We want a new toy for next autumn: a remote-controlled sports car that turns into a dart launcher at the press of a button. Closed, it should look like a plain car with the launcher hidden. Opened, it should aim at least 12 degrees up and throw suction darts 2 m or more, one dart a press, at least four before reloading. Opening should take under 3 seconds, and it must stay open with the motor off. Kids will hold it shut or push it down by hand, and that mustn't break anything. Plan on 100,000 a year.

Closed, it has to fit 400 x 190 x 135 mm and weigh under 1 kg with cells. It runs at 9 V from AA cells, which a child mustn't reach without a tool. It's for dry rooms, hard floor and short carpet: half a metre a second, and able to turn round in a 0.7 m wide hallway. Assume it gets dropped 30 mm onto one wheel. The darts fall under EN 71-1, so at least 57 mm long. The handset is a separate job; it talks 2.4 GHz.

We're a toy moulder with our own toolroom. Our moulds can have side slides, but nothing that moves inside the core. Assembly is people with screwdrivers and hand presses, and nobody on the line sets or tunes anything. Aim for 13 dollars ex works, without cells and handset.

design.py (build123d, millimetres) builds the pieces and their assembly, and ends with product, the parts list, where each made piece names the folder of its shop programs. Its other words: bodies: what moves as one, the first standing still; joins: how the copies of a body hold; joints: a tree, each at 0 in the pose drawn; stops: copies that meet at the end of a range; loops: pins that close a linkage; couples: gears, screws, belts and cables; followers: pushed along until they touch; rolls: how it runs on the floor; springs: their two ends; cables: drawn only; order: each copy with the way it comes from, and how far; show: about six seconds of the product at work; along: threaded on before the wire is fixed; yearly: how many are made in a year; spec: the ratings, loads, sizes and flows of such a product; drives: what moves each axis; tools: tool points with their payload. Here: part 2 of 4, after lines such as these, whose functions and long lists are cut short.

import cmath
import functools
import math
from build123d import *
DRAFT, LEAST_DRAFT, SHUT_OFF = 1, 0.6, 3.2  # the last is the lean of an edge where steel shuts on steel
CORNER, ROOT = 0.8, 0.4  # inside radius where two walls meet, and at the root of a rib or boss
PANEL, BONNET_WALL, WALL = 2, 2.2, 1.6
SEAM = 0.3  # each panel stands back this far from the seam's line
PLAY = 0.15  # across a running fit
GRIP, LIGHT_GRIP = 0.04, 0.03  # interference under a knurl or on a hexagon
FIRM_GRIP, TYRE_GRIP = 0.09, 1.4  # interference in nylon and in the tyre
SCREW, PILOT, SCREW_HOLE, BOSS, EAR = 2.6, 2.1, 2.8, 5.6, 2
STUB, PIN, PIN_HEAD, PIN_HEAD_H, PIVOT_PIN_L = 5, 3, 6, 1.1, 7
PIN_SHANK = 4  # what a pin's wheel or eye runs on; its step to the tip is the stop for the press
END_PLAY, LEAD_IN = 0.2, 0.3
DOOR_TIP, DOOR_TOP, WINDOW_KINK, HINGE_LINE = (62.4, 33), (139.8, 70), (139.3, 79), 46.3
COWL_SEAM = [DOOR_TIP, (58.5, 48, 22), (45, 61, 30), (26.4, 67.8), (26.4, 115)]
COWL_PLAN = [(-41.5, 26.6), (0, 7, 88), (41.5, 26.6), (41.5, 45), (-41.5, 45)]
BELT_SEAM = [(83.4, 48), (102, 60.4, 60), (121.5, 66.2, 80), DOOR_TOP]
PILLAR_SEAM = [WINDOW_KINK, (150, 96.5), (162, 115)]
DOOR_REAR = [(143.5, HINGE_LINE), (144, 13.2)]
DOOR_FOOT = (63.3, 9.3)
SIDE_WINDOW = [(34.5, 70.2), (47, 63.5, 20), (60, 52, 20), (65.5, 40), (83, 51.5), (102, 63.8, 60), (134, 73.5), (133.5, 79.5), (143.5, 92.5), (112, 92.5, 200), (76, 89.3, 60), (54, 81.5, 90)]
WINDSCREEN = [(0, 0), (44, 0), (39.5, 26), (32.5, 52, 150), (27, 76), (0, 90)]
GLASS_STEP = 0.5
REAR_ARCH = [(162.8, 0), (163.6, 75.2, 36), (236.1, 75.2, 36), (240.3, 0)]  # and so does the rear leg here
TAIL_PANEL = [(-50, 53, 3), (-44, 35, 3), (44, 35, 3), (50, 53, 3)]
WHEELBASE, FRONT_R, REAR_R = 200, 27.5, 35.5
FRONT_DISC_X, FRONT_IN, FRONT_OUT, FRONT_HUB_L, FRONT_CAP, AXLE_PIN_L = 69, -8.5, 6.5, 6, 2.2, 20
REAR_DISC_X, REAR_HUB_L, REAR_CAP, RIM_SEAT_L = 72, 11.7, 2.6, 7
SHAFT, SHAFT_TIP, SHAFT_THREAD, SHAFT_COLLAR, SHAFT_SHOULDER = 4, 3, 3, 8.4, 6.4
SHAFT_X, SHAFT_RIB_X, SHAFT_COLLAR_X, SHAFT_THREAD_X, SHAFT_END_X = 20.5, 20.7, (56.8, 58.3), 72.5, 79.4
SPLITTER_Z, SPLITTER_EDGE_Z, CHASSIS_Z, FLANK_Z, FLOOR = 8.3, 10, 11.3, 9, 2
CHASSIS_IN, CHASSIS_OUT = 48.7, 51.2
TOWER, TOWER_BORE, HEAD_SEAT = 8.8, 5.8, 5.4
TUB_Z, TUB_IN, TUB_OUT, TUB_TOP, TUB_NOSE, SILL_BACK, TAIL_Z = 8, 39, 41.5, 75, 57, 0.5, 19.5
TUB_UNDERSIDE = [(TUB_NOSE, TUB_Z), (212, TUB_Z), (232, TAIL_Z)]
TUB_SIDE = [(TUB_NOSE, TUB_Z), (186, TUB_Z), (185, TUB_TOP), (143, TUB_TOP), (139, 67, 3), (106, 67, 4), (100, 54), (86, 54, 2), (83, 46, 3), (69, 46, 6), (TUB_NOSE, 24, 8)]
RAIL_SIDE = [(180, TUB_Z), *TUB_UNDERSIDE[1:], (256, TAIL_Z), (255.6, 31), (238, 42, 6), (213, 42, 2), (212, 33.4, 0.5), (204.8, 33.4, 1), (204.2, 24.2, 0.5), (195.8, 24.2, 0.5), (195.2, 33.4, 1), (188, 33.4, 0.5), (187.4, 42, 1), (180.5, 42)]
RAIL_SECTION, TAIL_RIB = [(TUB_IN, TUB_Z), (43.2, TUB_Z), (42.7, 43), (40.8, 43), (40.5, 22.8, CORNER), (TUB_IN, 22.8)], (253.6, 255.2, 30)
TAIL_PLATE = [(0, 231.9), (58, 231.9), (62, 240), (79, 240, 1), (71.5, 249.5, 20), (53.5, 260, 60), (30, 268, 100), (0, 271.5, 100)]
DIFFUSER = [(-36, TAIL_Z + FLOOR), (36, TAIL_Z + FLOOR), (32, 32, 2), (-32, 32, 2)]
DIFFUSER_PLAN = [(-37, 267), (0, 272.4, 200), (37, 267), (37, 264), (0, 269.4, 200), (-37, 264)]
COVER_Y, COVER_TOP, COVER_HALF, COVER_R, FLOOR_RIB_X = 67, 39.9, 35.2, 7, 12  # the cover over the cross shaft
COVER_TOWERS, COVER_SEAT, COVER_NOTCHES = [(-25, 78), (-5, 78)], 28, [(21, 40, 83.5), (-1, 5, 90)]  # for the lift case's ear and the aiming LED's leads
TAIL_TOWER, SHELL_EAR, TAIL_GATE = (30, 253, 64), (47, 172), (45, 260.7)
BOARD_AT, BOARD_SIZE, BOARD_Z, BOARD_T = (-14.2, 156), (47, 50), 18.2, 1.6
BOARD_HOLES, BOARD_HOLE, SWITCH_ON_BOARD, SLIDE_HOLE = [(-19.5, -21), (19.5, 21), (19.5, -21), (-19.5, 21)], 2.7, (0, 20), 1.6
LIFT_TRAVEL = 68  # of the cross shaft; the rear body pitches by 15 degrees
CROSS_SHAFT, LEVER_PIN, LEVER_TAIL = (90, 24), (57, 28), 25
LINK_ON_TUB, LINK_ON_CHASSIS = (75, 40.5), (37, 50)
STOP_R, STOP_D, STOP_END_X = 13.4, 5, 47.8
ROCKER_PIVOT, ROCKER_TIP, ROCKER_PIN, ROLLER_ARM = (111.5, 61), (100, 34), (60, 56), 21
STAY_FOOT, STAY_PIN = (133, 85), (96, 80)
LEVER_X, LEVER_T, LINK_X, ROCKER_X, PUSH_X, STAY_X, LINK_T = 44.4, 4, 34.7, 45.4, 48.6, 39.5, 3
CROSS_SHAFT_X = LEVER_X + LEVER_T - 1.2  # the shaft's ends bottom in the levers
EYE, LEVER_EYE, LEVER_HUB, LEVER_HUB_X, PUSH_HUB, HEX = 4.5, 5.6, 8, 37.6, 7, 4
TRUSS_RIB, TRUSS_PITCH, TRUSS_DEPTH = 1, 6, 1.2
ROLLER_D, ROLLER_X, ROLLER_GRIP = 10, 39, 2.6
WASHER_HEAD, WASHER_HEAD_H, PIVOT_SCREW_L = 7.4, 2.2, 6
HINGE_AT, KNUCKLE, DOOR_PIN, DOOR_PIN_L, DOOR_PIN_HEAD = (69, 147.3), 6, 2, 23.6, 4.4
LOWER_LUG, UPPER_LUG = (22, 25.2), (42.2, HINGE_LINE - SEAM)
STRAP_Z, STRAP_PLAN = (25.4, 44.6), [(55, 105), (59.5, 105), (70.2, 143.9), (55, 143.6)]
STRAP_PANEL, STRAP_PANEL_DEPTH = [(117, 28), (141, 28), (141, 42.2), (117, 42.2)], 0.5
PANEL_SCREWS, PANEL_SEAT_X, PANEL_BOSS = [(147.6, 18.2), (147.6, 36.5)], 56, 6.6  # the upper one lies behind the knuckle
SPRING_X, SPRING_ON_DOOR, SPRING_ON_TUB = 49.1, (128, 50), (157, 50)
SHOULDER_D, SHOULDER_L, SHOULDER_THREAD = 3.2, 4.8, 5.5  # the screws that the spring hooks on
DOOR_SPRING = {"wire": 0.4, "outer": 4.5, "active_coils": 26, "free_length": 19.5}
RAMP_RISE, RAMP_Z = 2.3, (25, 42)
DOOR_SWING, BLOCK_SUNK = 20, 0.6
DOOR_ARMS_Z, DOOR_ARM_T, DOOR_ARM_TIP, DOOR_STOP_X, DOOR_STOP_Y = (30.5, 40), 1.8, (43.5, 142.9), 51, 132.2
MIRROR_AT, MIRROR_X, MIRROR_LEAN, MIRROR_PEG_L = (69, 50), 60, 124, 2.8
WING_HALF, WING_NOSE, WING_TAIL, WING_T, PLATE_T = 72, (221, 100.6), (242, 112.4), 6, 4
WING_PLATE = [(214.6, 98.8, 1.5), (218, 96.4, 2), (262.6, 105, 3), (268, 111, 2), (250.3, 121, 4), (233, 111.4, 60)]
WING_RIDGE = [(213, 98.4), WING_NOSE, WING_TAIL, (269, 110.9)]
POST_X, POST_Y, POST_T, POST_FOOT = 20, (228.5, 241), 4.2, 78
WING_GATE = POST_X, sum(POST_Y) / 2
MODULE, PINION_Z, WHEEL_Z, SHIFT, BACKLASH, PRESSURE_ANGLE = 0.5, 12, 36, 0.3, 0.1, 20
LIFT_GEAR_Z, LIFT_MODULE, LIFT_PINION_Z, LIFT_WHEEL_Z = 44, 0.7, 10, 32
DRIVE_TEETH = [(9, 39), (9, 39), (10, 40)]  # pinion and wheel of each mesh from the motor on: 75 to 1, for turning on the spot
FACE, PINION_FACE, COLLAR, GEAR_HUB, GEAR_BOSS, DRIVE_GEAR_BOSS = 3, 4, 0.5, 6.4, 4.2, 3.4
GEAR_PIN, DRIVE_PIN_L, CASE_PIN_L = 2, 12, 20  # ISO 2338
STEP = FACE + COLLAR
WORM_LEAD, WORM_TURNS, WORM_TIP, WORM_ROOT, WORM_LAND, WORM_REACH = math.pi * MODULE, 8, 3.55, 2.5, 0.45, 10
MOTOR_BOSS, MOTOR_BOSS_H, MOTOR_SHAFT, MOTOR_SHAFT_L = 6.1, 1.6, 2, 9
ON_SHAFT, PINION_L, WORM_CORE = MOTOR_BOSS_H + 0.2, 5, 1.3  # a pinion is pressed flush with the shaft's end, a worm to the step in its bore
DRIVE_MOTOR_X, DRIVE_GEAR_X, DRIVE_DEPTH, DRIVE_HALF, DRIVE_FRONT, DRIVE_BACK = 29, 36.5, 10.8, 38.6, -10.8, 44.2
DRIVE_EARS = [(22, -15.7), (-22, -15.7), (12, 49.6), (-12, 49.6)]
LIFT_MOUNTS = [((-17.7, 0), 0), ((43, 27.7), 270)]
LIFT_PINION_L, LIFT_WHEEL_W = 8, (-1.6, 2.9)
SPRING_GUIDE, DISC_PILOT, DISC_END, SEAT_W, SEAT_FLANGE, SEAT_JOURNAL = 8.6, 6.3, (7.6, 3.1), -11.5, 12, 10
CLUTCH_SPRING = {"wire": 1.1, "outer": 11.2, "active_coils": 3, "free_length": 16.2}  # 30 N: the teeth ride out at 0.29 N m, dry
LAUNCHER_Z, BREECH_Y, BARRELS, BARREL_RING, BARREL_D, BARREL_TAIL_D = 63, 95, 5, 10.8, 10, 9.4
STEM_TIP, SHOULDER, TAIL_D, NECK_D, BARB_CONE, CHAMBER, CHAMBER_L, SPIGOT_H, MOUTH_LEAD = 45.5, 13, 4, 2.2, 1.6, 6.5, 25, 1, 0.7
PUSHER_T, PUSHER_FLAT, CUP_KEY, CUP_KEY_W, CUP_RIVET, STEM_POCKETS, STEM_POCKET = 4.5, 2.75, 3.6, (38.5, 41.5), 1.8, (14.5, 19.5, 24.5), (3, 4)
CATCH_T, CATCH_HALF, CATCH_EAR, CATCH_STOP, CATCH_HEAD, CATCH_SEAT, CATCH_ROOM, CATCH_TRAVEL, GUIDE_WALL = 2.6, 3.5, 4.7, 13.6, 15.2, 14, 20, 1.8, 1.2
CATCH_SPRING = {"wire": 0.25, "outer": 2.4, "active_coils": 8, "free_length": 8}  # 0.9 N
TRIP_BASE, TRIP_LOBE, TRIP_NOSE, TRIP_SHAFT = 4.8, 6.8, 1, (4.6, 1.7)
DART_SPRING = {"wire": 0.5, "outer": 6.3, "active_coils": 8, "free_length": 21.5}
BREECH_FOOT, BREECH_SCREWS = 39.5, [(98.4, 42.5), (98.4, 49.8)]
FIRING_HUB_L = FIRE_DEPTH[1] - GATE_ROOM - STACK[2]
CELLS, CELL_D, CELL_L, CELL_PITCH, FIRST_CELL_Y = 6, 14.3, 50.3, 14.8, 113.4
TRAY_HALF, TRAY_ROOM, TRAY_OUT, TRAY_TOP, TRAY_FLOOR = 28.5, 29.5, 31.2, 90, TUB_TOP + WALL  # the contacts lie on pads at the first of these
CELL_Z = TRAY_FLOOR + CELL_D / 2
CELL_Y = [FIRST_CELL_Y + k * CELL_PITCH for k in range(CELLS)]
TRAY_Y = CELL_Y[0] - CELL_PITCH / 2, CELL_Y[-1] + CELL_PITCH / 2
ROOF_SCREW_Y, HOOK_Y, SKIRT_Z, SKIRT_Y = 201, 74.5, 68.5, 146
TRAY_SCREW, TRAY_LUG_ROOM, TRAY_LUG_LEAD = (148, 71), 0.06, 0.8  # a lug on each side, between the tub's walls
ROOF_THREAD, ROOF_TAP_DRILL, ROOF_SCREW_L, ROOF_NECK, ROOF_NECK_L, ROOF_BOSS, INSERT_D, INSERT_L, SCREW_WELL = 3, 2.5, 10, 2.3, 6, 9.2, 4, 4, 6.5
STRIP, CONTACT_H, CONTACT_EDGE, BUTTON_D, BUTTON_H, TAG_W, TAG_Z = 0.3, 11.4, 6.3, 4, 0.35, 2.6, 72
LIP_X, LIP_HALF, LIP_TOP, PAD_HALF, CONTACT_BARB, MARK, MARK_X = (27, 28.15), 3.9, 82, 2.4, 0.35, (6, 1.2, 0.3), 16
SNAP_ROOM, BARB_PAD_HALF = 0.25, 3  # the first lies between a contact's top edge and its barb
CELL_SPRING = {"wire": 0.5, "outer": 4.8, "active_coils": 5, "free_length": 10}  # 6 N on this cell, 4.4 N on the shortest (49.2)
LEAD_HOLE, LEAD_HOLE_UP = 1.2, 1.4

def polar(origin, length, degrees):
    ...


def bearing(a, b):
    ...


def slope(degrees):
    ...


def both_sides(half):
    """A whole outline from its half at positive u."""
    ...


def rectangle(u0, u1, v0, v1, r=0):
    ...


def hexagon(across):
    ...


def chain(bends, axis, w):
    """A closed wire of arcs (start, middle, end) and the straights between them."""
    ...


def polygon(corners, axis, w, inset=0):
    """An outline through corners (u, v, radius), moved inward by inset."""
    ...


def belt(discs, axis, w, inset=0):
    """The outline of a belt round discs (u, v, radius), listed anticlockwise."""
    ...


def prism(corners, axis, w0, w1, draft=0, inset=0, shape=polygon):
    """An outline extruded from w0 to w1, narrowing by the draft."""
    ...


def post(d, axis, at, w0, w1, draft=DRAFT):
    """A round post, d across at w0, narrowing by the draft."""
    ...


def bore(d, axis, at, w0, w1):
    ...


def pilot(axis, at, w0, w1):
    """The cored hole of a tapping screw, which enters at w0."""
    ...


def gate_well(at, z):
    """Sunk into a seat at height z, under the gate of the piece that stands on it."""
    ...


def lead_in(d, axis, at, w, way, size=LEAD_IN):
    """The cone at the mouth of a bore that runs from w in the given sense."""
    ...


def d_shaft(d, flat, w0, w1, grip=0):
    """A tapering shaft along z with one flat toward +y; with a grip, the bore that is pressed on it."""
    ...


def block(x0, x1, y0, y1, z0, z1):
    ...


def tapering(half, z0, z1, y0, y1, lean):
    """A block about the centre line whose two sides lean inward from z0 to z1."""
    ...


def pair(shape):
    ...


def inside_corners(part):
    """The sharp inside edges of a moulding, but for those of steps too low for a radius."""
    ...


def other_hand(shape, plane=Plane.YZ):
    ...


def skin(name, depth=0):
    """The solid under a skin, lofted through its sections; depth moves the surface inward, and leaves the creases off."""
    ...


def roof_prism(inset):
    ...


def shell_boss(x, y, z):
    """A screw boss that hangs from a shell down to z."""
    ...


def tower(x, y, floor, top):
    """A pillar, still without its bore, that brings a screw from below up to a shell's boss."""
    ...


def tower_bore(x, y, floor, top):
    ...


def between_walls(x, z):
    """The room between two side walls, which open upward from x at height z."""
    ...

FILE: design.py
# ==== Rear body
def rear_outside():
    with BuildPart() as outside:
        add(skin("cabin") & block(-90, 90, 125, 280, 5, 110))
        add(skin("haunch"))
        add(roof_prism(-SEAM), mode=Mode.SUBTRACT)
        add(prism([(110, WINDOW_KINK[1] - 1), (WINDOW_KINK[0] - 0.7, WINDOW_KINK[1] - 1), *PILLAR_SEAM[1:], (110, 115)], "x", -90, 90, inset=-SEAM), mode=Mode.SUBTRACT)
        add(prism(TAIL_PANEL, "y", 275, 250, DRAFT) - skin("haunch", 0.8), mode=Mode.SUBTRACT)
        add([*pair(wing_post(-0.03)), gate_well(WING_GATE, POST_FOOT)], mode=Mode.SUBTRACT)
    return outside.part


def rear_inside():
    x, y, z = TAIL_TOWER
    with BuildPart() as inside:
        add(skin("cabin", PANEL) & block(-90, 90, 110, 280, 5, 110))
        add(skin("haunch", PANEL))
        add(pair(shell_boss(x, y, z)), mode=Mode.SUBTRACT)
        add(pair(shell_boss(*SHELL_EAR, TRAY_FLOOR)), mode=Mode.SUBTRACT)
        add(pair(prism(rectangle(POST_X - POST_T / 2, POST_X + POST_T / 2, *POST_Y, 1.8), "z", POST_FOOT - WALL, 92, -DRAFT, -1.2)), mode=Mode.SUBTRACT)  # sockets of the wing
        add(prism([(100, -30), (100, WINDOW_KINK[1]), WINDOW_KINK, DOOR_TOP, DOOR_REAR[0], (170, HINGE_LINE), (175, TAIL_Z + FLOOR - SEAM), (300, TAIL_Z + FLOOR - SEAM), (300, -30)], "x", -110, 110, inset=-SEAM))
        add(prism(REAR_ARCH, "x", -110, 110) - block(-60, 60, 150, 250, -1, 80))
        add(prism([(u, v - 0.1, *r) for u, v, *r in DIFFUSER], "y", 260, 300, inset=-SEAM - 0.1))
    return inside.part


def make_rear_shell():
    with BuildPart() as shell:
        add(rear_outside())
        add(rear_inside(), mode=Mode.SUBTRACT)
    return shell.part


def roof_hook():
    """Hooks under the tray's bridge."""
    under = TRAY_TOP - WALL - 0.1
    side = [(HOOK_Y - 3, under - WALL), (HOOK_Y + 1.8, under - WALL), (HOOK_Y + 2, 94), (HOOK_Y + 0.1, 94), (HOOK_Y - 0.1, under), (HOOK_Y - 3, under)]
    return prism(side, "x", -6, 6) & prism(rectangle(-5, 5, 60, 90), "z", under - WALL - 0.1, 95, -DRAFT)


def roof_outside():
    with BuildPart() as outside:
        add(roof_prism(SEAM))
        add(skin("cabin"), mode=Mode.INTERSECT)
        add(post(TOWER_BORE + 0.3, "z", (0, ROOF_SCREW_Y), TRAY_TOP + WALL, 100, -DRAFT), mode=Mode.SUBTRACT)
        add(roof_hook())
    return outside.part


def roof_inside():
    with BuildPart() as inside:
        add(skin("cabin", PANEL) & block(-70, 70, 50, 230, 60, 110))
        add(pair(prism(rectangle(TRAY_HALF + 0.4, TRAY_ROOM + 0.8, TRAY_Y[0] + 1, TRAY_Y[1] - 1), "z", TRAY_TOP, 100, -DRAFT)), mode=Mode.SUBTRACT)  # ribs that rest on the tray's walls
        add(pair(prism(rectangle(12, 13.2, *TRAY_Y), "z", CELL_Z + CELL_D / 2 + 0.2, 100, -DRAFT)), mode=Mode.SUBTRACT)  # ribs that keep the cells down
        add(post(ROOF_BOSS, "z", (0, ROOF_SCREW_Y), TRAY_TOP, 100, -DRAFT), mode=Mode.SUBTRACT)
        add(roof_hook(), mode=Mode.SUBTRACT)
        add(tapering(5.1, TRAY_TOP - WALL - 0.1, 100, 40, HOOK_Y + 0.15, -SHUT_OFF), mode=Mode.SUBTRACT)
    return inside.part


def roof_hole(d):
    """Tapped: once the screw's thread has run through, its neck turns freely here and it stays with the door."""
    return bore(d, "z", (0, ROOF_SCREW_Y), TRAY_TOP, TRAY_TOP + WALL)


def make_roof_door():
    with BuildPart() as roof:
        add(roof_outside())
        add(roof_inside(), mode=Mode.SUBTRACT)
        add(roof_hole(ROOF_THREAD), mode=Mode.SUBTRACT)
    return roof.part


def wing_post(inset=0):
    return prism(rectangle(POST_X - POST_T / 2, POST_X + POST_T / 2, *POST_Y, 1.8), "z", 114, POST_FOOT, LEAST_DRAFT, inset)


def under_wing():
    """All that lies below the wing's chord and the ridges of its end plates."""
    return prism([(190, WING_RIDGE[0][1]), *WING_RIDGE, (290, WING_RIDGE[-1][1] + 0.1), (290, 40), (190, 40)], "x", -100, 100)


def make_wing():
    chord, lean = math.dist(WING_NOSE, WING_TAIL), bearing(WING_NOSE, WING_TAIL)
    middle, thin = WING_HALF + PLATE_T / 2, 14 * slope(2 * DRAFT)
    diamonds = [polygon([(middle + s * (PLATE_T / 2 - thin * abs(h)), z + 14 * h) for s, h in ((1, -1), (1, 0), (1, 1), (-1, 1), (-1, 0), (-1, -1))], "y", y) for y, z in WING_RIDGE]
    with BuildPart() as wing:
        add(pair(wing_post() & under_wing()))
        foil = [(*polar(WING_NOSE, 1.4, lean), 1.4), (*polar(WING_NOSE, 0.35 * chord, lean), WING_T / 2), (*polar(WING_NOSE, chord - 1.1, lean), 1.1)]
        add([prism(discs, "x", -middle, middle, shape=belt) for discs in (foil[:2], foil[1:])])
        add(pair(prism(WING_PLATE, "x", WING_HALF - 1, WING_HALF + PLATE_T + 1) & Solid.make_loft(diamonds, ruled=True)))
    return wing.part


def tub_inside_x(z):
    return TUB_IN + (z - TUB_Z - FLOOR) * slope(LEAST_DRAFT)


def pivot_stub(axis, at, w0, w1):
    """A pivot for a link's eye, before its hole for a washer-head screw."""
    return post(STUB, axis, at, w0, w1, LEAST_DRAFT)


def shifted(origin, by):
    return origin[0] + by[0], origin[1] + by[1]


LEVER_ANGLE = bearing(LEVER_PIN, CROSS_SHAFT)
LEVER_NOSE = math.dist(CROSS_SHAFT, LEVER_PIN)
LEVER_TAIL_EYE = LEVER_EYE - 0.2


def stop_angle(eye, length):
    """How far from the axis of a lever's arm a stop stands that just meets its edge."""
    return math.degrees(math.acos((eye - EYE) / length) - math.acos((eye + STOP_D / 2 + 0.08) / STOP_R))


LEVER_STOPS = [polar(CROSS_SHAFT, STOP_R, LEVER_ANGLE + turn) for turn in (-stop_angle(LEVER_TAIL_EYE, LEVER_TAIL), 180 + LIFT_TRAVEL + stop_angle(LEVER_EYE, LEVER_NOSE))]
DRIVE_POSTS = [((x, WHEELBASE + v), TAIL_Z if v > 0 else TUB_Z) for x, v in DRIVE_EARS if x > 0]  # under the drive unit's ears: place, and the floor's underside there
WALL_POSTS = [(at, PANEL_SEAT_X) for at in PANEL_SCREWS] + [(SPRING_ON_TUB, SPRING_X - SHOULDER_L / 2)]  # for the hinge panel and the door's spring: place and end


def wall_gusset(y0, y1, z, reach):
    """A level gusset on the tub's wall, which stands out furthest at y0."""
    return prism([(TUB_OUT, y0), (reach, y0), (TUB_OUT, y1)], "z", z - 2, z + 2) & prism(rectangle(100, 200, z - 0.9, z + 0.9), "x", TUB_OUT, reach, LEAST_DRAFT)


def door_brackets():
    """The rib that a door's arms meet when it is pulled wide, and the webs of the hinge panel's posts."""
    (y, low), (_, high) = PANEL_SCREWS
    with BuildPart() as brackets:
        add(prism(rectangle(DOOR_STOP_Y - 2.2, DOOR_STOP_Y + 0.1, DOOR_ARMS_Z[0] - 3, DOOR_ARMS_Z[1] + 3), "x", TUB_OUT, DOOR_STOP_X, LEAST_DRAFT))
        add([wall_gusset(DOOR_STOP_Y - 1.5, DOOR_STOP_Y - 10, z, DOOR_STOP_X - 0.3) for z in DOOR_ARMS_Z])
        add(prism(rectangle(y - 0.9, y + 0.9, low, high), "x", TUB_OUT, PANEL_SEAT_X - 1.5, LEAST_DRAFT))
        add([wall_gusset(y + 2, y + 16, z, PANEL_SEAT_X - 1) for z in (low, high)])
    return brackets.part


def tub_half():
    """The left half of the tub, before its holes."""
    top, (tail_y, _), (ear_x, ear_y) = TUB_Z + FLOOR, TUB_UNDERSIDE[-1], SHELL_EAR
    left = block(0, 90, 0, 300, 0, TUB_TOP)
    with BuildPart() as half:
        add(prism(TUB_SIDE, "x", TUB_IN, TUB_OUT))
        add(prism(RAIL_SIDE, "x", TUB_IN - 1, 44) & prism(RAIL_SECTION, "y", 170, 260))  # rails carry the tail past the drive unit
        add(between_walls(TUB_IN, top), mode=Mode.SUBTRACT)
        add(prism(TUB_UNDERSIDE + [(tail_y + 1, TAIL_Z), (tail_y + 1, TAIL_Z + FLOOR)] + [(y - 0.5 * (y > TUB_NOSE), z + FLOOR) for y, z in reversed(TUB_UNDERSIDE)], "x", 0, TUB_IN + 1))
        add(prism(both_sides(TAIL_PLATE), "z", TAIL_Z, TAIL_Z + FLOOR) & left)
        fillet(inside_corners(half.part).filter_by(lambda edge: edge.center().X < TUB_IN + 0.2 and edge.length > 10), FLOOR / 2)
        plain = inside_corners(half.part)
        add(prism(rectangle(-TUB_OUT, TUB_OUT, *TAIL_RIB[:2]), "z", TAIL_Z + FLOOR, TAIL_RIB[2], LEAST_DRAFT) & left)
        add(prism(rectangle(-32, 32, TUB_NOSE + SILL_BACK, TUB_NOSE + SILL_BACK + 1.8), "z", top, top + 6, DRAFT) & left)  # front sill
        add(prism(rectangle(FLOOR_RIB_X - 0.7, FLOOR_RIB_X + 0.7, TUB_NOSE + 1, COVER_Y - 1), "z", top, top + 2.5, DRAFT))
        add(tower(*TAIL_TOWER[:2], TAIL_Z + FLOOR, TAIL_TOWER[2]))
        add([post(BOSS, "z", at, REAR_R - EAR, floor + FLOOR, -DRAFT) for at, floor in DRIVE_POSTS])
        fillet(inside_corners(half.part).filter_by(lambda edge: edge not in plain and edge.center().X < TUB_OUT - 0.5), ROOT)
        # outside of the side wall
        add(prism(rectangle(ear_y - 6, ear_y + 6, TUB_TOP - EAR - 0.1, TUB_TOP + 1), "x", TUB_OUT, ear_x + 4.5, LEAST_DRAFT) & left)
        add([door_brackets(), post(7.5, "x", ROCKER_PIVOT, TUB_OUT, ROCKER_X - END_PLAY), *[post(BOSS, "x", at, end, TUB_OUT, -DRAFT) for at, end in WALL_POSTS]])
        fillet(inside_corners(half.part).filter_by(lambda edge: edge not in plain and edge.center().X > TUB_OUT - 0.5), ROOT)
    return half.part

def make_tub():
    top, (ear_x, ear_y) = TUB_Z + FLOOR, SHELL_EAR
    switch_x, switch_y = shifted(BOARD_AT, SWITCH_ON_BOARD)
    wall_holes = [(CROSS_SHAFT, LEVER_HUB + PLAY), (LINK_ON_TUB, STUB + PLAY)] + [(at, SCREW_HOLE) for at in [*BREECH_SCREWS, TRAY_SCREW]]
    with BuildPart() as tub:
        add(pair(tub_half()))
        add([tower(*at, top, COVER_SEAT) for at in COVER_TOWERS] + [post(5, "z", shifted(BOARD_AT, hole), BOARD_Z, top, -DRAFT) for hole in BOARD_HOLES])
        fillet(tub.edges(Select.LAST).group_by(Axis.Z)[0], ROOT)
        add(prism(DIFFUSER_PLAN, "z", TAIL_Z + 0.5, 33, DRAFT) & prism(DIFFUSER, "y", 255, 280, inset=-0.1) - block(-50, 50, 255, 280, 0, TAIL_Z + FLOOR - 0.1))
        tower_holes = [tower_bore(*at, TUB_Z, COVER_SEAT) for at in COVER_TOWERS] + pair(tower_bore(*TAIL_TOWER[:2], TAIL_Z, TAIL_TOWER[2]))
        drive_holes = [hole for at, floor in DRIVE_POSTS for hole in pair(pilot("z", at, REAR_R - EAR, REAR_R - EAR - 9.5)) + pair(post(3.4, "z", at, floor, REAR_R - EAR - 11))]  # cored from below
        board_holes = [pilot("z", shifted(BOARD_AT, hole), BOARD_Z, top) for hole in BOARD_HOLES]
        switch_slot = block(switch_x - 4.6, switch_x + 4.6, switch_y - 2, switch_y + 2, TUB_Z, top)
        add([*tower_holes, *drive_holes, *board_holes, switch_slot, gate_well(TAIL_GATE, TAIL_Z + FLOOR)], mode=Mode.SUBTRACT)
        # outside of the side walls
        stops = [post(STOP_D, "x", at, STOP_END_X, TUB_OUT, -DRAFT) - post(1.8, "x", at, STOP_END_X, LEVER_X) for at in LEVER_STOPS]  # the levers meet these when shut and when open
        add(pair(Compound([*stops, pivot_stub("x", ROCKER_PIVOT, ROCKER_X - END_PLAY, ROCKER_X + LINK_T + END_PLAY)])))
        ear_slot = prism([(*SHELL_EAR, SCREW_HOLE / 2), (ear_x + 6, ear_y, SCREW_HOLE / 2 + 0.1)], "z", TUB_TOP - 3, TUB_TOP, shape=belt)
        pilots = [pilot("x", at, end, TUB_IN) for at, end in [(ROCKER_PIVOT, ROCKER_X + LINK_T + END_PLAY), *WALL_POSTS]]
        add(pair(Compound([ear_slot, *pilots, *[bore(d, "x", at, TUB_IN - 0.2, TUB_OUT) for at, d in wall_holes]])), mode=Mode.SUBTRACT)
        add([bore(SCREW_HOLE, "x", shifted(CROSS_SHAFT, at), TUB_IN - 0.2, TUB_OUT) for at, _ in LIFT_MOUNTS], mode=Mode.SUBTRACT)
    return tub.part


def cover_section(inset):
    return prism([(COVER_Y, 0), (COVER_Y + COVER_TOP * slope(DRAFT), COVER_TOP, COVER_R), (110, COVER_TOP), (110, 0)], "x", -60, 60, inset=inset)


def cover_width():
    return tapering(COVER_HALF, 0, COVER_TOP + 1, 50, 120, SHUT_OFF)  # the open ends lean for the mould's shut-off


def make_shaft_cover():
    """Keeps fingers and darts from the cross shaft, its cam and the end switches."""
    foot = TUB_Z + FLOOR + END_PLAY
    with BuildPart() as cover:
        add(cover_section(0))
        add(pair(prism(rectangle(FLOOR_RIB_X - 0.9, FLOOR_RIB_X + 0.9, COVER_Y - 0.7, COVER_Y + 3), "z", foot, COVER_TOP - COVER_R, LEAST_DRAFT)))
        add(cover_section(WALL), mode=Mode.SUBTRACT)
        add(prism(rectangle(-60, 60, 50, BREECH_Y + 0.1), "z", foot, COVER_TOP + 1, LEAST_DRAFT) & cover_width(), mode=Mode.INTERSECT)
        add([block(x0, x1, y, 100, COVER_SEAT, 50) for x0, x1, y in COVER_NOTCHES], mode=Mode.SUBTRACT)
        add([post(BOSS, "z", at, COVER_SEAT, COVER_TOP - WALL, -LEAST_DRAFT) - pilot("z", at, COVER_SEAT, COVER_TOP - WALL) for at in COVER_TOWERS])
    return cover.part


# ==== Cell tray and contacts
LINK_CONTACTS = [(1 if k % 2 else -1, (CELL_Y[k] + CELL_Y[k + 1]) / 2) for k in range(CELLS - 1)]  # side and y
END_CONTACTS = [CELL_Y[0], CELL_Y[-1]]
CONTACTS = LINK_CONTACTS + [(1, y) for y in END_CONTACTS]
BARB_Z = TRAY_FLOOR + CONTACT_H + SNAP_ROOM
INSERT_Z = TRAY_TOP + WALL - ROOF_NECK_L + 0.4
PLUS_X = TRAY_HALF - STRIP - BUTTON_H  # the first cell's plus is on the left, and they alternate


def on_side(side, shape):
    return shape if side > 0 else shape.mirror(Plane.YZ)


def contact_post(y):
    """A T between two contacts. Its lips hold them upright, and stand proud of the buttons, which only a cell's plus pip reaches."""
    lips = prism(rectangle(*LIP_X, y - LIP_HALF, y + LIP_HALF), "z", TRAY_FLOOR, LIP_TOP, 0.5)
    return lips + prism(rectangle(LIP_X[0] + 0.5, TRAY_OUT, y - 0.9, y + 0.9), "z", TRAY_FLOOR, LIP_TOP, LEAST_DRAFT)


def contact_pad(side, y):
    """Stands on the wall behind a contact, and is wider under a barb."""
    half = BARB_PAD_HALF if (side, y) in CONTACTS else PAD_HALF
    return on_side(side, prism(rectangle(TRAY_HALF, TRAY_OUT, y - half, y + half), "z", TRAY_FLOOR, TRAY_TOP, 0.5))


def pole_marks(x, y):
    """A plus at x and a minus opposite, sunk into the floor."""
    length, stroke, depth = MARK
    strokes = (x, stroke, length), (x, length, stroke), (-x, stroke, length)
    return [block(u - a / 2, u + a / 2, y - b / 2, y + b / 2, TRAY_FLOOR - depth, TRAY_FLOOR) for u, a, b in strokes]


def barb_core(y):
    """The pocket under a contact's barb, cored through the floor; an end contact's tag passes through it."""
    front, half = TRAY_HALF - CONTACT_BARB - 0.05, TAG_W / 2 + 0.05
    pin = prism(rectangle(front, TRAY_OUT, y - half, y + half), "z", BARB_Z, TUB_TOP, -SHUT_OFF)
    return pin & prism(rectangle(0, TRAY_ROOM + 0.3, y - CELL_PITCH, y + CELL_PITCH), "z", TUB_TOP, TRAY_TOP, 0.5)


def cell_bay():
    barb = [(TRAY_HALF - CONTACT_BARB, BARB_Z), (TRAY_HALF - CONTACT_BARB, BARB_Z + 0.3), (TRAY_HALF + 0.3, TRAY_TOP), (TRAY_ROOM, TRAY_TOP), (TRAY_ROOM, BARB_Z)]
    between = [TRAY_Y[0] + k * CELL_PITCH for k in range(CELLS + 1)]
    with BuildPart() as bay:
        add(prism(rectangle(-TRAY_ROOM, TRAY_ROOM, *TRAY_Y), "z", TRAY_FLOOR, TRAY_TOP, -LEAST_DRAFT))
        fillet(bay.edges().group_by(Axis.Z)[0].filter_by(Axis.X), CORNER)
        add([prism(rectangle(-20, 20, y - 1.2, y + 1.2), "z", TRAY_FLOOR, TRAY_FLOOR + 3, 5) for _, y in LINK_CONTACTS], mode=Mode.SUBTRACT)  # a ridge between each two cells
        fillet(bay.edges(Select.LAST).group_by(Axis.Z)[0], ROOT)
        add([contact_pad(side, y) for side, y in LINK_CONTACTS + [(side, y) for y in CELL_Y for side in (1, -1)]], mode=Mode.SUBTRACT)
        add([on_side(side, prism(barb, "y", y - TAG_W / 2, y + TAG_W / 2)) for side, y in CONTACTS], mode=Mode.SUBTRACT)
        add([on_side(side, contact_post(y)) for y in between for side in (1, -1) if (side, round(y, 3)) not in [(s, round(at, 3)) for s, at in LINK_CONTACTS]], mode=Mode.SUBTRACT)
        add([mark for k, y in enumerate(CELL_Y) for mark in pole_marks((-1) ** k * MARK_X, y)])
    return bay.part


TRAY_LUG_X = tub_inside_x(TUB_TOP) - TRAY_LUG_ROOM
TRAY_LUG = rectangle(TRAY_OUT - 0.6, TRAY_LUG_X, TRAY_SCREW[0] - BOSS / 2, TRAY_SCREW[0] + BOSS / 2)


def tray_lug():
    """Screwed to the tub's wall, it holds the tray's front down when the roof is pressed at its screw."""
    with BuildPart() as lug:
        add(prism(TRAY_LUG, "z", TUB_TOP, TRAY_SCREW[1] - BOSS / 2, LEAST_DRAFT))
        chamfer(lug.edges().group_by(Axis.Z)[0].sort_by(Axis.X)[-1], TRAY_LUG_LEAD)
        add(pilot("x", TRAY_SCREW, TRAY_LUG_X, TRAY_LUG_X - 7), mode=Mode.SUBTRACT)
    return lug.part


def make_cell_tray():
    front, rear = TRAY_Y
    outline = rectangle(-TRAY_OUT, TRAY_OUT, front - 1.7, rear + 2)
    with BuildPart() as tray:
        add(prism(outline, "z", TUB_TOP, TRAY_TOP, LEAST_DRAFT))
        add(prism(both_sides([(TUB_OUT, 144, 2), (TUB_OUT, 165), (SHELL_EAR[0] + 4, 166, 2), (SHELL_EAR[0] + 4, 178, 2), (TUB_OUT, 184, 2)]), "z", TUB_TOP, TRAY_FLOOR))  # rests on the tub
        add(prism(both_sides([(9, HOOK_Y - 5.5, 2), (18, front - 1)]), "z", TRAY_TOP - WALL, TRAY_TOP))  # bridge for the roof's hook
        fillet(inside_corners(tray.part).filter_by(lambda edge: edge.length > 10), CORNER)
        add(pair(prism(rectangle(TRAY_ROOM + 0.3, TRAY_OUT, front - 1.7, SKIRT_Y), "z", TUB_TOP, SKIRT_Z, LEAST_DRAFT)))  # skirts hide the tags where the tub's wall is low
        add(pair(tray_lug()))
        add(pair(prism(TRAY_LUG, "z", TRAY_FLOOR, TRAY_SCREW[1] + BOSS / 2, DRAFT, WALL)), mode=Mode.SUBTRACT)  # cores each lug from above
        add(block(-5.4, 5.4, HOOK_Y - 0.3, HOOK_Y + 7, 80, 95), mode=Mode.SUBTRACT)
        add(post(ROOF_BOSS + 0.3, "z", (0, ROOF_SCREW_Y), TUB_TOP, TRAY_TOP, LEAST_DRAFT))
        add(post(SCREW_WELL, "z", (0, ROOF_SCREW_Y), INSERT_Z, TRAY_TOP, -DRAFT), mode=Mode.SUBTRACT)
        add(bore(INSERT_D, "z", (0, ROOF_SCREW_Y), INSERT_Z, INSERT_Z - INSERT_L), mode=Mode.SUBTRACT)
        add(post(ROOF_THREAD + 0.4, "z", (0, ROOF_SCREW_Y), INSERT_Z - INSERT_L, TRAY_FLOOR), mode=Mode.SUBTRACT)
        add(pair(post(6.6, "x", STAY_FOOT, STAY_X - END_PLAY, TRAY_OUT - 1, -DRAFT)))
        add(pair(pivot_stub("x", STAY_FOOT, STAY_X - END_PLAY, STAY_X + LINK_T + END_PLAY)))
        add(pair(pilot("x", STAY_FOOT, STAY_X + LINK_T + END_PLAY, TRAY_OUT)), mode=Mode.SUBTRACT)
        add(cell_bay(), mode=Mode.SUBTRACT)
        add([on_side(side, barb_core(y)) for side, y in CONTACTS], mode=Mode.SUBTRACT)
        add(pair(bore(SCREW_HOLE, "z", SHELL_EAR, TUB_TOP, TRAY_FLOOR)), mode=Mode.SUBTRACT)
    return tray.part


# A contact lies flat on z = 0, x along the tray, y upward from the tray's floor.
LINK_BUTTONS, END_BUTTONS = (-CELL_PITCH / 2, CELL_PITCH / 2), (0,)
TAG_HOLE = (0, TAG_Z - TRAY_FLOOR + LEAD_HOLE_UP)


def contact_flat(buttons):
    """An end contact has a tag for its lead."""
    half = buttons[-1] + CONTACT_EDGE
    tag = [(TAG_W / 2, TAG_Z - TRAY_FLOOR, 0.5), (TAG_W / 2, 0)] if len(buttons) == 1 else []
    return both_sides(tag + [(half, 0, 1), (half, CONTACT_H, 1)])


def contact(buttons):
    with BuildPart() as plate:
        add(prism(contact_flat(buttons), "z", 0, STRIP))
        for z, mode in (STRIP, Mode.ADD), (0, Mode.SUBTRACT):
            add([post(BUTTON_D + 2 * BUTTON_H, "z", (x, CELL_D / 2), z, z + BUTTON_H, 45) for x in buttons], mode=mode)
    return plate.part


def make_link_contact():
    return contact(LINK_BUTTONS)


def make_end_contact():
    with BuildPart() as plate:
        add(contact(END_BUTTONS))
        with Locations(TAG_HOLE):
            Hole(LEAD_HOLE / 2)
    return plate.part


# ==== Canopy, doors and hinge panels: the left ones, drawn along x
def panel_prism(corners):
    return prism(corners, "x", SEAM, 95, LEAST_DRAFT, SEAM - 55 * slope(LEAST_DRAFT))


def mirror_peg(inset=0):
    return prism([(*polar(MIRROR_AT, s, MIRROR_LEAN), 1.2) for s in (-0.5, 2)], "x", MIRROR_X, MIRROR_X - 6, 0, inset, belt)


def canopy_outside():
    with BuildPart() as outside:
        add(panel_prism([*COWL_SEAM, *PILLAR_SEAM[::-1], *BELT_SEAM[::-1]]))
        add(prism(COWL_PLAN, "z", 50, 110, inset=SEAM) & block(SEAM, 90, 0, 50, 66.5, 110))
        screen = prism(WINDSCREEN, "z", 60, 110) & skin("cabin", -GLASS_STEP)
        window = prism(SIDE_WINDOW, "x", 20, 70, -LEAST_DRAFT, 0.3) - skin("cabin", GLASS_STEP)
        add(skin("cabin") - window + screen, mode=Mode.INTERSECT)
        add(prism([(*polar(MIRROR_AT, s, MIRROR_LEAN), 2.3) for s in (-0.5, 2)], "x", MIRROR_X, MIRROR_X - 4.5, -DRAFT, shape=belt))  # seat of the mirror
        add(mirror_peg(-0.02), mode=Mode.SUBTRACT)
    return outside.part


CANOPY_PIVOTS = (ROCKER_PIN, ROCKER_X - END_PLAY / 2), (STAY_PIN, STAY_X - END_PLAY / 2)


def canopy_inside():
    with BuildPart() as inside:
        add(skin("cabin", PANEL) & block(-30, 90, 7, 180, 5, 120))
        add(roof_prism(-SEAM))
        for at, x in CANOPY_PIVOTS:  # stubs for the eyes of rocker and stay
            shoulder = x + LINK_T + END_PLAY
            add(post(6.2, "x", at, shoulder, shoulder + 12, -DRAFT) + pivot_stub("x", at, shoulder, x) - pilot("x", at, x, x + PIVOT_SCREW_L + 1), mode=Mode.SUBTRACT)
    return inside.part


@functools.cache
def make_left_canopy():
    with BuildPart() as canopy:
        add(canopy_outside())
        add(canopy_inside(), mode=Mode.SUBTRACT)
    return canopy.part


def make_right_canopy():
    return other_hand(make_left_canopy())


def make_mirror():
    """Leans along x, stands out along z."""
    with BuildPart() as housing:
        add(prism([(-3, -1.9, 0.8), (11.5, -2.9, 0.8), (11.5, 2.9, 0.8), (-3, 1.9, 0.8)], "z", 0, 6, 6) & prism([(-4, -1), (13, -1), (13, 2), (9.5, 4.4, 2), (-4, 6)], "y", -4, 4))
        add(prism([(-0.5, 0, 1.2), (2, 0, 1.2)], "z", 0, -MIRROR_PEG_L, shape=belt))
    return housing.part


TAIL_PIN = polar(CROSS_SHAFT, LEVER_TAIL, LEVER_ANGLE)
PUSHER_X = PUSH_X + PUSH_HUB + END_PLAY + WASHER_HEAD_H
DOOR_BOSS_X = SPRING_X + SHOULDER_L / 2


def door_ramp():
    """The rib on which the lever's tail screw pushes the door open."""
    path = [polar(CROSS_SHAFT, LEVER_TAIL + 0.5, LEVER_ANGLE + turn) for turn in (-6, 21, 48, LIFT_TRAVEL + 6)]
    sides = [[polar(p, half, bearing(CROSS_SHAFT, p)) for p in path] for half in (0.8, -0.8)]
    rib = prism(sides[0] + sides[1][::-1], "x", PUSHER_X - RAMP_RISE, 64, -LEAST_DRAFT)
    return rib & prism([(PUSHER_X, 10), (PUSHER_X, RAMP_Z[0]), (PUSHER_X - RAMP_RISE + 0.1, RAMP_Z[1]), (PUSHER_X - RAMP_RISE + 0.1, 55), (66, 55), (66, 10)], "y", 90, 125)


def door_arm(z):
    """Reaches in from the strap; its front edge lands on the tub's rib when the door is pulled wide."""
    (x, y), edge = DOOR_ARM_TIP, [(DOOR_STOP_X - 3.5, DOOR_STOP_Y + 0.05), (HINGE_AT[0] + 4, DOOR_STOP_Y + 0.05)]
    shut = [polar(HINGE_AT, math.dist(HINGE_AT, p), bearing(HINGE_AT, p) - DOOR_SWING) for p in edge]
    plan = prism([(x, y), *shut, (HINGE_AT[0], y + 0.4)], "z", z - 2, z + 2)
    return plan & prism(rectangle(120, 150, z - DOOR_ARM_T / 2, z + DOOR_ARM_T / 2), "x", HINGE_AT[0], x - 1, LEAST_DRAFT)


def strap_prism(outline):
    return prism(outline, "x", HINGE_AT[0] + KNUCKLE / 2, 40, -SHUT_OFF)  # spreads from the knuckle toward the door for the mould's shut-off


def strap_hollow():
    """Thins the strap from inside, and rounds the roots of the door's arms."""
    mouth = STRAP_PLAN[0][0]
    with BuildPart() as hollow:
        add(Pos(X=-2.2) * (prism(STRAP_PLAN, "z", 15, 50) & prism(rectangle(119, STRAP_PLAN[2][1] - 1.8, STRAP_Z[0] + 1.6, STRAP_Z[1] - 1.4), "x", 54, 75, DRAFT)))
        fillet(hollow.edges().filter_by(lambda edge: edge.center().X > mouth), CORNER)
        add([door_arm(z) for z in DOOR_ARMS_Z], mode=Mode.SUBTRACT)
        at_arms = hollow.edges().filter_by(lambda edge: edge.center().X > mouth and any(abs(edge.center().Z - z) < 1 for z in DOOR_ARMS_Z))
        crests = inside_corners(hollow.part)
        fillet(at_arms.filter_by(lambda edge: edge not in crests), ROOT)
    return hollow.part


def strap_panel():
    """The shallow panel sunk into the hinge strap."""
    front, rear = STRAP_PLAN[1:3]
    floor = [(x - STRAP_PANEL_DEPTH, y) for x, y in (front, rear)]
    return prism(floor + [(75, rear[1]), (75, front[1])], "z", 15, 50) & prism(STRAP_PANEL, "x", 76, 58, DRAFT)


def door_outside():
    x, y = HINGE_AT
    with BuildPart() as outside:
        add(panel_prism([DOOR_TIP, *BELT_SEAM, *DOOR_REAR, DOOR_FOOT]))
        add(skin("cabin"), mode=Mode.INTERSECT)
        add((prism(STRAP_PLAN, "z", 15, 50) & strap_prism(rectangle(100, 150, *STRAP_Z))) - strap_panel())
        add(prism([(x - 2.7, y - 5), (x + 1.3, y - 5), (x + 1.3, y), (x - 2.7, y - 0.6)], "z", LOWER_LUG[1] + END_PLAY, UPPER_LUG[0] - END_PLAY))
        add(bore(KNUCKLE, "z", HINGE_AT, LOWER_LUG[1] + END_PLAY, UPPER_LUG[0] - END_PLAY))
    return outside.part


def door_inside():
    with BuildPart() as inside:
        add(skin("cabin", PANEL) & block(-30, 90, 40, 175, 1, 95))
        add([door_ramp()] + [door_arm(z) for z in DOOR_ARMS_Z], mode=Mode.SUBTRACT)
        add(strap_hollow())
        add(post(BOSS, "x", SPRING_ON_DOOR, DOOR_BOSS_X, 62, -DRAFT) - pilot("x", SPRING_ON_DOOR, DOOR_BOSS_X, DOOR_BOSS_X + SHOULDER_THREAD + 0.6), mode=Mode.SUBTRACT)
    return inside.part


def door_pin_hole():
    return bore(DOOR_PIN + PLAY, "z", HINGE_AT, LOWER_LUG[1], UPPER_LUG[0])


@functools.cache
def make_left_door():
    with BuildPart() as door:
        add(door_outside())
        add(door_inside(), mode=Mode.SUBTRACT)
        add(door_pin_hole(), mode=Mode.SUBTRACT)
    return door.part


def make_right_door():
    return other_hand(make_left_door())


def hinge_panel_outside():
    x, y = HINGE_AT
    with BuildPart() as outside:
        add(skin("cabin") & block(40, 90, 135, 175, 5, 60))
        add(skin("haunch") & block(40, 90, 135, 175, 5, 60))
        add(panel_prism([*DOOR_REAR, (153, DOOR_REAR[1][1]), (REAR_ARCH[0][0] + 0.6, 10.8), (REAR_ARCH[0][0] + 1, 38), (REAR_ARCH[0][0] + 1.8, HINGE_LINE)]), mode=Mode.INTERSECT)
        add(prism(rectangle(y + KNUCKLE / 2 + 0.4, 157.6, LOWER_LUG[0] + 0.6, UPPER_LUG[1] - 0.3), "x", PANEL_SEAT_X, x - BLOCK_SUNK, DRAFT))  # hinge block
        for z0, z1 in LOWER_LUG, UPPER_LUG:
            lug = prism([(x, y, KNUCKLE / 2), (PANEL_SEAT_X, y + 1.5, KNUCKLE / 2 + 1.7)], "z", z0 - 1, z1 + 1, shape=belt)
            add(lug & prism(rectangle(y - 10, y + 10, z0 - 0.1, z1), "x", PANEL_SEAT_X, x + KNUCKLE, LEAST_DRAFT))
        add([bore(SCREW_HOLE, "x", at, PANEL_SEAT_X, 62) for at in PANEL_SCREWS], mode=Mode.SUBTRACT)
        add([bore(HEAD_SEAT, "x", at, PANEL_SEAT_X + EAR, 66) for at in PANEL_SCREWS], mode=Mode.SUBTRACT)
    return outside.part


def hinge_panel_inside():
    with BuildPart() as inside:
        add(skin("cabin", PANEL) & block(30, 90, 120, 190, 1, 70))
        add(skin("haunch", PANEL) & block(30, 100, 120, 190, 1, 70))
        add(prism(rectangle(HINGE_AT[1] + KNUCKLE / 2 + 2.2, 160, LOWER_LUG[0] + 2.5, UPPER_LUG[1] - 2.2), "x", 54, HINGE_AT[0] - 2.6, DRAFT))
        add([post(PANEL_BOSS, "x", at, PANEL_SEAT_X, 60, -DRAFT) for at in PANEL_SCREWS], mode=Mode.SUBTRACT)
        add(prism([(y, z + s * 2.4, 0.8) for (y, z), s in zip(PANEL_SCREWS, (1, -1))], "x", PANEL_SEAT_X, 60, -DRAFT, shape=belt), mode=Mode.SUBTRACT)  # rib between the bosses
    return inside.part


def hinge_pin_holes():
    return bore(DOOR_PIN + 0.05, "z", HINGE_AT, 0, UPPER_LUG[0] - 1), bore(DOOR_PIN - LIGHT_GRIP, "z", HINGE_AT, UPPER_LUG[0] - 1, UPPER_LUG[1])


@functools.cache
def make_left_hinge_panel():
    with BuildPart() as panel:
        add(hinge_panel_outside())
        add(hinge_panel_inside(), mode=Mode.SUBTRACT)
        add(list(hinge_pin_holes()), mode=Mode.SUBTRACT)
    return panel.part


def make_right_hinge_panel():
    return other_hand(make_left_hinge_panel())


# ==== Links: flat on z = 0 with the first pivot at the origin; z points outward
ORIGIN = (0, 0)


def relative(point, origin):
    return point[0] - origin[0], point[1] - origin[1]


def bar(a, b, thick, ra=EYE, rb=EYE):
    return prism([(*a, ra), (*b, rb)], "z", 0, thick, DRAFT, shape=belt)


def truss(a, b, thick, clear=(EYE, EYE)):
    """The triangular pockets between the ribs of a bar."""
    length, half = math.dist(a, b) - sum(clear), EYE - TRUSS_RIB * 0.6
    count = max(round(length / TRUSS_PITCH), 2)
    nodes = [(clear[0] + length * k / count, half * (-1) ** k) for k in range(count + 1)]
    cells = [nodes[k:k + 3] for k in range(count - 1)] + [[end, (end[0], -end[1]), inner] for end, inner in ((nodes[0], nodes[1]), (nodes[-1], nodes[-2]))]
    return [Pos(*a) * Rot(Z=bearing(a, b)) * prism([(*p, 0.9) for p in cell], "z", thick, thick - TRUSS_DEPTH, 3, TRUSS_RIB / 2) for cell in cells]


def make_lever():
    nose, tail, stub_end = (LEVER_NOSE, 0), (-LEVER_TAIL, 0), PUSH_X + PUSH_HUB + END_PLAY - LEVER_X
    with BuildPart() as lever:
        add(prism([(*nose, EYE), (*ORIGIN, LEVER_EYE)], "z", 0, LEVER_T, DRAFT, shape=belt))
        add(prism([(*tail, EYE), (*ORIGIN, LEVER_TAIL_EYE)], "z", 0, LEVER_T, DRAFT, shape=belt))
        add(truss(ORIGIN, nose, LEVER_T, (LEVER_EYE, EYE)) + truss(ORIGIN, tail, LEVER_T, (LEVER_EYE, EYE)), mode=Mode.SUBTRACT)
        add(post(LEVER_HUB + 2, "z", ORIGIN, 0, TUB_OUT + END_PLAY - LEVER_X))
        add(post(LEVER_HUB + 0.05, "z", ORIGIN, 0, LEVER_HUB_X - LEVER_X, 0.5))  # runs in the tub's wall, and the left one in the lift case too
        add(prism(hexagon(HEX - GRIP), "z", -2, CROSS_SHAFT_X - LEVER_X), mode=Mode.SUBTRACT)
        add(prism(hexagon(HEX), "z", -2, LEVER_HUB_X - LEVER_X, -LEAST_DRAFT), mode=Mode.SUBTRACT)  # leads the shaft in
        add(pivot_stub("z", tail, LEVER_T, stub_end))
        add(pilot("z", tail, stub_end, 2), mode=Mode.SUBTRACT)
        add([bore(PIN - GRIP, "z", nose, 0, LEVER_T), lead_in(PIN - GRIP, "z", nose, LEVER_T, -1, 0.15)], mode=Mode.SUBTRACT)
    return lever.part


def make_front_link():
    end, stub_end = (math.dist(LINK_ON_TUB, LINK_ON_CHASSIS), 0), TUB_OUT + END_PLAY - LINK_X
    with BuildPart() as link:
        add(bar(ORIGIN, end, LEVER_T))
        add(truss(ORIGIN, end, LEVER_T), mode=Mode.SUBTRACT)
        for at in ORIGIN, end:
            add(pivot_stub("z", at, LEVER_T, stub_end))
            add(pilot("z", at, stub_end, 0), mode=Mode.SUBTRACT)
    return link.part


def make_push_link():
    end = (math.dist(TAIL_PIN, ROCKER_TIP), 0)
    with BuildPart() as link:
        add(bar(ORIGIN, end, LINK_T))
        add(truss(ORIGIN, end, LINK_T), mode=Mode.SUBTRACT)
        add(post(8, "z", ORIGIN, LINK_T, PUSH_HUB))
        with Locations(ORIGIN, end):
            Hole((STUB + PLAY) / 2)
    return link.part


def make_stay():
    end = (math.dist(STAY_FOOT, STAY_PIN), 0)
    with BuildPart() as stay:
        add(bar(ORIGIN, end, LINK_T))
        add(truss(ORIGIN, end, LINK_T), mode=Mode.SUBTRACT)
        with Locations(ORIGIN, end):
            Hole((STUB + PLAY) / 2)
    return stay.part


ROLLER_AT = polar(ROCKER_PIVOT, ROLLER_ARM, bearing(ROCKER_PIVOT, ROCKER_PIN))
ROCKER_STUB_X = PUSH_X + LINK_T + END_PLAY


@functools.cache
def make_left_rocker():
    tip, pin, roller = (relative(p, ROCKER_PIVOT) for p in (ROCKER_TIP, ROCKER_PIN, ROLLER_AT))
    with BuildPart() as rocker:
        add([bar(ORIGIN, pin, LINK_T), bar(ORIGIN, tip, LINK_T, EYE + 0.3)])
        add(truss(ORIGIN, roller, LINK_T, (7.5, EYE)) + truss(roller, pin, LINK_T, (EYE, EYE)) + truss(ORIGIN, tip, LINK_T, (8.5, EYE)), mode=Mode.SUBTRACT)
        add(pivot_stub("z", tip, LINK_T, ROCKER_STUB_X - ROCKER_X))
        add(pilot("z", tip, ROCKER_STUB_X - ROCKER_X, 0), mode=Mode.SUBTRACT)
        for at, d in (ORIGIN, STUB + PLAY), (pin, STUB + PLAY), (roller, SCREW_HOLE):
            with Locations(at):
                Hole(d / 2)
        add(bore(WASHER_HEAD + 0.2, "z", roller, ROLLER_GRIP, LINK_T), mode=Mode.SUBTRACT)
    return rocker.part


def make_right_rocker():
    return other_hand(make_left_rocker(), Plane.XZ)


def make_stop_roller():
    """Screwed to the rocker; it lands on the tub's wall as the canopy shuts."""
    length = ROCKER_X - ROLLER_X
    with BuildPart() as roller:
        add(post(ROLLER_D, "z", ORIGIN, 0, -length, 0.5))
        add(post(ROLLER_D - 2.6, "z", ORIGIN, -length, -WALL) - post(5, "z", ORIGIN, -length, -WALL, -DRAFT), mode=Mode.SUBTRACT)
        add(pilot("z", ORIGIN, 0, -length), mode=Mode.SUBTRACT)
    return roller.part


def make_cross_shaft():
    with BuildPart() as shaft:
        with BuildSketch():
            RegularPolygon(HEX / 2, 6, major_radius=False)
        extrude(amount=CROSS_SHAFT_X, both=True)
    return shaft.part


# ==== Headed steel pins and shafts, as (r, z) profiles
def pin_profile(d, length, head, shank=0):
    """The head stands on z = 0; the tip is knurled. A shank of this length is thicker, and its step is the stop for the press."""
    step = [(d / 2, -shank), (PIN_SHANK / 2, -shank), (PIN_SHANK / 2, 0)] if shank else [(d / 2, 0)]
    return [(0, -length), (d / 2 - 0.3, -length), (d / 2, 0.5 - length), *step, (head / 2, 0), (head / 2, PIN_HEAD_H - 0.4), (head / 2 - 0.6, PIN_HEAD_H), (0, PIN_HEAD_H)]


AXLE_STUB_X, AXLE_HEAD_X = FRONT_DISC_X - FRONT_HUB_L - END_PLAY, FRONT_DISC_X + FRONT_CAP + 0.1
PIVOT_PIN_PROFILE = pin_profile(PIN, PIVOT_PIN_L, PIN_HEAD, CHASSIS_OUT + END_PLAY - LEVER_X - LEVER_T)
AXLE_PIN_PROFILE = pin_profile(PIN, AXLE_PIN_L, PIN_HEAD, AXLE_HEAD_X - AXLE_STUB_X)
DOOR_PIN_PROFILE = pin_profile(DOOR_PIN, DOOR_PIN_L, DOOR_PIN_HEAD)
GEAR_STEP, SEAT_FROM, THREAD_FROM, SHAFT_L = (x - SHAFT_X for x in (DRIVE_GEAR_X - 2 * STEP, REAR_DISC_X - REAR_HUB_L, SHAFT_THREAD_X, SHAFT_END_X))

def shaft_profile(thread):
    """The output wheel is pressed up to the first step, the collar runs in the case's neck, and the nut clamps the rim on the shoulder."""
    collar_from, collar_to = (x - SHAFT_X for x in SHAFT_COLLAR_X)
    lands = [(SHAFT_TIP, 0.5, GEAR_STEP), (SHAFT, GEAR_STEP, collar_from), (SHAFT_COLLAR, collar_from, collar_to), (SHAFT_SHOULDER, collar_to, SEAT_FROM), (SHAFT, SEAT_FROM, THREAD_FROM - 0.9), (thread, THREAD_FROM, SHAFT_L)]
    return [(0, 0), (SHAFT_TIP / 2 - 0.3, 0), *[(d / 2, z) for d, *ends in lands for z in ends], (0, SHAFT_L)]


def revolved(profile):
    with BuildPart() as part:
        with BuildSketch(Plane.XZ):
            Polygon(*profile, align=None)
        revolve(axis=Axis.Z)
    return part.part


def make_pivot_pin():
    return revolved(PIVOT_PIN_PROFILE)


def make_axle_pin():
    return revolved(AXLE_PIN_PROFILE)


def make_door_pin():
    return revolved(DOOR_PIN_PROFILE)


def make_half_shaft():
    return revolved(shaft_profile(SHAFT_THREAD))


# ==== Coil springs, as tubes of their fitted length
DOOR_SPRING_L = math.dist(SPRING_ON_DOOR, SPRING_ON_TUB) - SHOULDER_D  # its loops round the two shoulders aren't drawn
CLUTCH_SPRING_L = LIFT_WHEEL_W[0] - SEAT_W
DART_SPRING_L = SHOULDER - PUSHER_T - SPIGOT_H
CATCH_SPRING_L = CATCH_ROOM - CATCH_SEAT
CELL_SPRING_L = TRAY_HALF - STRIP + PLUS_X - CELL_L


def coil(spring, length):
    with BuildPart() as tube:
        with BuildSketch():
            Circle(spring["outer"] / 2)
            Circle(spring["outer"] / 2 - spring["wire"], mode=Mode.SUBTRACT)
        extrude(amount=length)
    return tube.part


def make_door_spring():
    return coil(DOOR_SPRING, DOOR_SPRING_L)


def make_clutch_spring():
    return coil(CLUTCH_SPRING, CLUTCH_SPRING_L)


def make_cell_spring():
    return coil(CELL_SPRING, CELL_SPRING_L)


def make_catch_spring():
    return coil(CATCH_SPRING, CATCH_SPRING_L)


def make_dart_spring():
    return coil(DART_SPRING, DART_SPRING_L)


# ==== Gears, about z with a tooth on +x
def involute(angle):
    return math.tan(angle) - angle


def teeth(count, z0, z1, module=MODULE):
    """Involute spur teeth; pinions are shifted outward and wheels inward, and the smallest are topped."""
    shift, pressure, pitch = SHIFT if count <= PINION_Z else -SHIFT, math.radians(PRESSURE_ANGLE), module * count / 2
    base, root, tip = pitch * math.cos(pressure), pitch - module * (1.25 - shift), pitch + module * (1 + shift - 0.2 * (count < 10))
    half = (math.pi / 2 + 2 * shift * math.tan(pressure) - BACKLASH / 2 / module) / count + involute(pressure)
    flank = [(r, half - involute(math.acos(min(base / r, 1)))) for r in (root, (max(root, base) + tip) / 2 - 0.15 * module, tip)]
    flanks = [tuple(cmath.rect(r, math.tau * k / count + side * a) for r, a in flank[::-side]) for k in range(count) for side in (-1, 1)]
    return Solid.extrude(Face(chain(flanks, "z", z0)), (0, 0, z1 - z0))


def recess(count, face, hub, depth, module=MODULE):
    """Thins a wheel between its hub and its rim."""
    return post(module * (count - 3) - 2.6, "z", ORIGIN, face, face + depth, 3) - post(hub, "z", ORIGIN, face, face + depth, -3)


def make_pinion():
    with BuildPart() as pinion:
        add(teeth(DRIVE_TEETH[0][0], 0, PINION_L))
        Hole((MOTOR_SHAFT - FIRM_GRIP) / 2)
        add(lead_in(MOTOR_SHAFT - FIRM_GRIP, "z", ORIGIN, PINION_L, -1, 0.15), mode=Mode.SUBTRACT)
    return pinion.part


def compound_gear(wheel, pinion, boss):
    with BuildPart() as gear:
        add(teeth(wheel, 0, FACE))
        add(recess(wheel, 0, GEAR_BOSS + 1, 1.4), mode=Mode.SUBTRACT)
        add(teeth(pinion, FACE, FACE + PINION_FACE))
        add(bore(boss, "z", ORIGIN, -COLLAR, 0))
        Hole((GEAR_PIN + 0.1) / 2)
    return gear.part


@functools.cache
def make_first_gear():
    return compound_gear(WHEEL_Z, PINION_Z, GEAR_BOSS)


def make_second_gear():
    """The first gear's shape in nylon, so that each mesh is an unlike pair."""
    return make_first_gear()


def make_first_drive_gear():
    return compound_gear(DRIVE_TEETH[0][1], DRIVE_TEETH[1][0], DRIVE_GEAR_BOSS)


def make_second_drive_gear():
    return compound_gear(DRIVE_TEETH[1][1], DRIVE_TEETH[2][0], DRIVE_GEAR_BOSS)


def hub_wheel(count, length):
    with BuildPart() as wheel:
        add(teeth(count, 0, FACE))
        add(recess(count, 0, GEAR_HUB + 0.6, 1.4), mode=Mode.SUBTRACT)
        add(post(GEAR_HUB + 0.6, "z", ORIGIN, FACE, length))
    return wheel.part


def make_output_wheel():
    with BuildPart() as wheel:
        add(hub_wheel(DRIVE_TEETH[2][1], 2 * FACE))
        Hole((SHAFT_TIP - GRIP) / 2)
        add(lead_in(SHAFT_TIP - GRIP, "z", ORIGIN, 0, 1, 0.15), mode=Mode.SUBTRACT)
    return wheel.part


def make_firing_wheel():
    """Pressed on the trip cam's shaft up to the end of its flat."""
    with BuildPart() as wheel:
        add(hub_wheel(WHEEL_Z, FIRING_HUB_L))
        add(d_shaft(*TRIP_SHAFT, FIRING_HUB_L, -1, GRIP), mode=Mode.SUBTRACT)
    return wheel.part


def make_third_gear():
    with BuildPart() as gear:
        add(teeth(LIFT_GEAR_Z, 0, FACE))
        add(recess(LIFT_GEAR_Z, FACE, GEAR_BOSS + 1, -1.4), mode=Mode.SUBTRACT)
        add(teeth(LIFT_PINION_Z, -LIFT_PINION_L, 0, LIFT_MODULE))
        add(bore(GEAR_BOSS + 1, "z", ORIGIN, FACE, STEP))
        Hole((GEAR_PIN + 0.1) / 2)
    return gear.part


def worm_thread():
    crest, depth = 180 * WORM_LAND / WORM_LEAD, WORM_TIP - WORM_ROOT
    sweep_angle = 360 * depth * slope(PRESSURE_ANGLE) / WORM_LEAD
    left, right = ([polar(ORIGIN, WORM_TIP - depth * k / 8, side * (crest + sweep_angle * k / 8)) for k in range(9)] for side in (1, -1))
    with BuildSketch() as section:
        with BuildLine():
            ThreePointArc(right[0], (WORM_TIP, 0), left[0])
            Spline(*left)
            ThreePointArc(left[-1], (-WORM_ROOT, 0), right[-1])
            Spline(*right[::-1])
        make_face()
    turn = Solid.extrude_linear_with_rotation(section.face(), (0, 0, 0), (0, 0, WORM_LEAD), 360)
    bottom, *flanks, top = turn.faces().sort_by(Axis.Z)
    return Solid(Shell([bottom, Pos(Z=(WORM_TURNS - 1) * WORM_LEAD) * top] + [Pos(Z=k * WORM_LEAD) * f for k in range(WORM_TURNS) for f in flanks]))
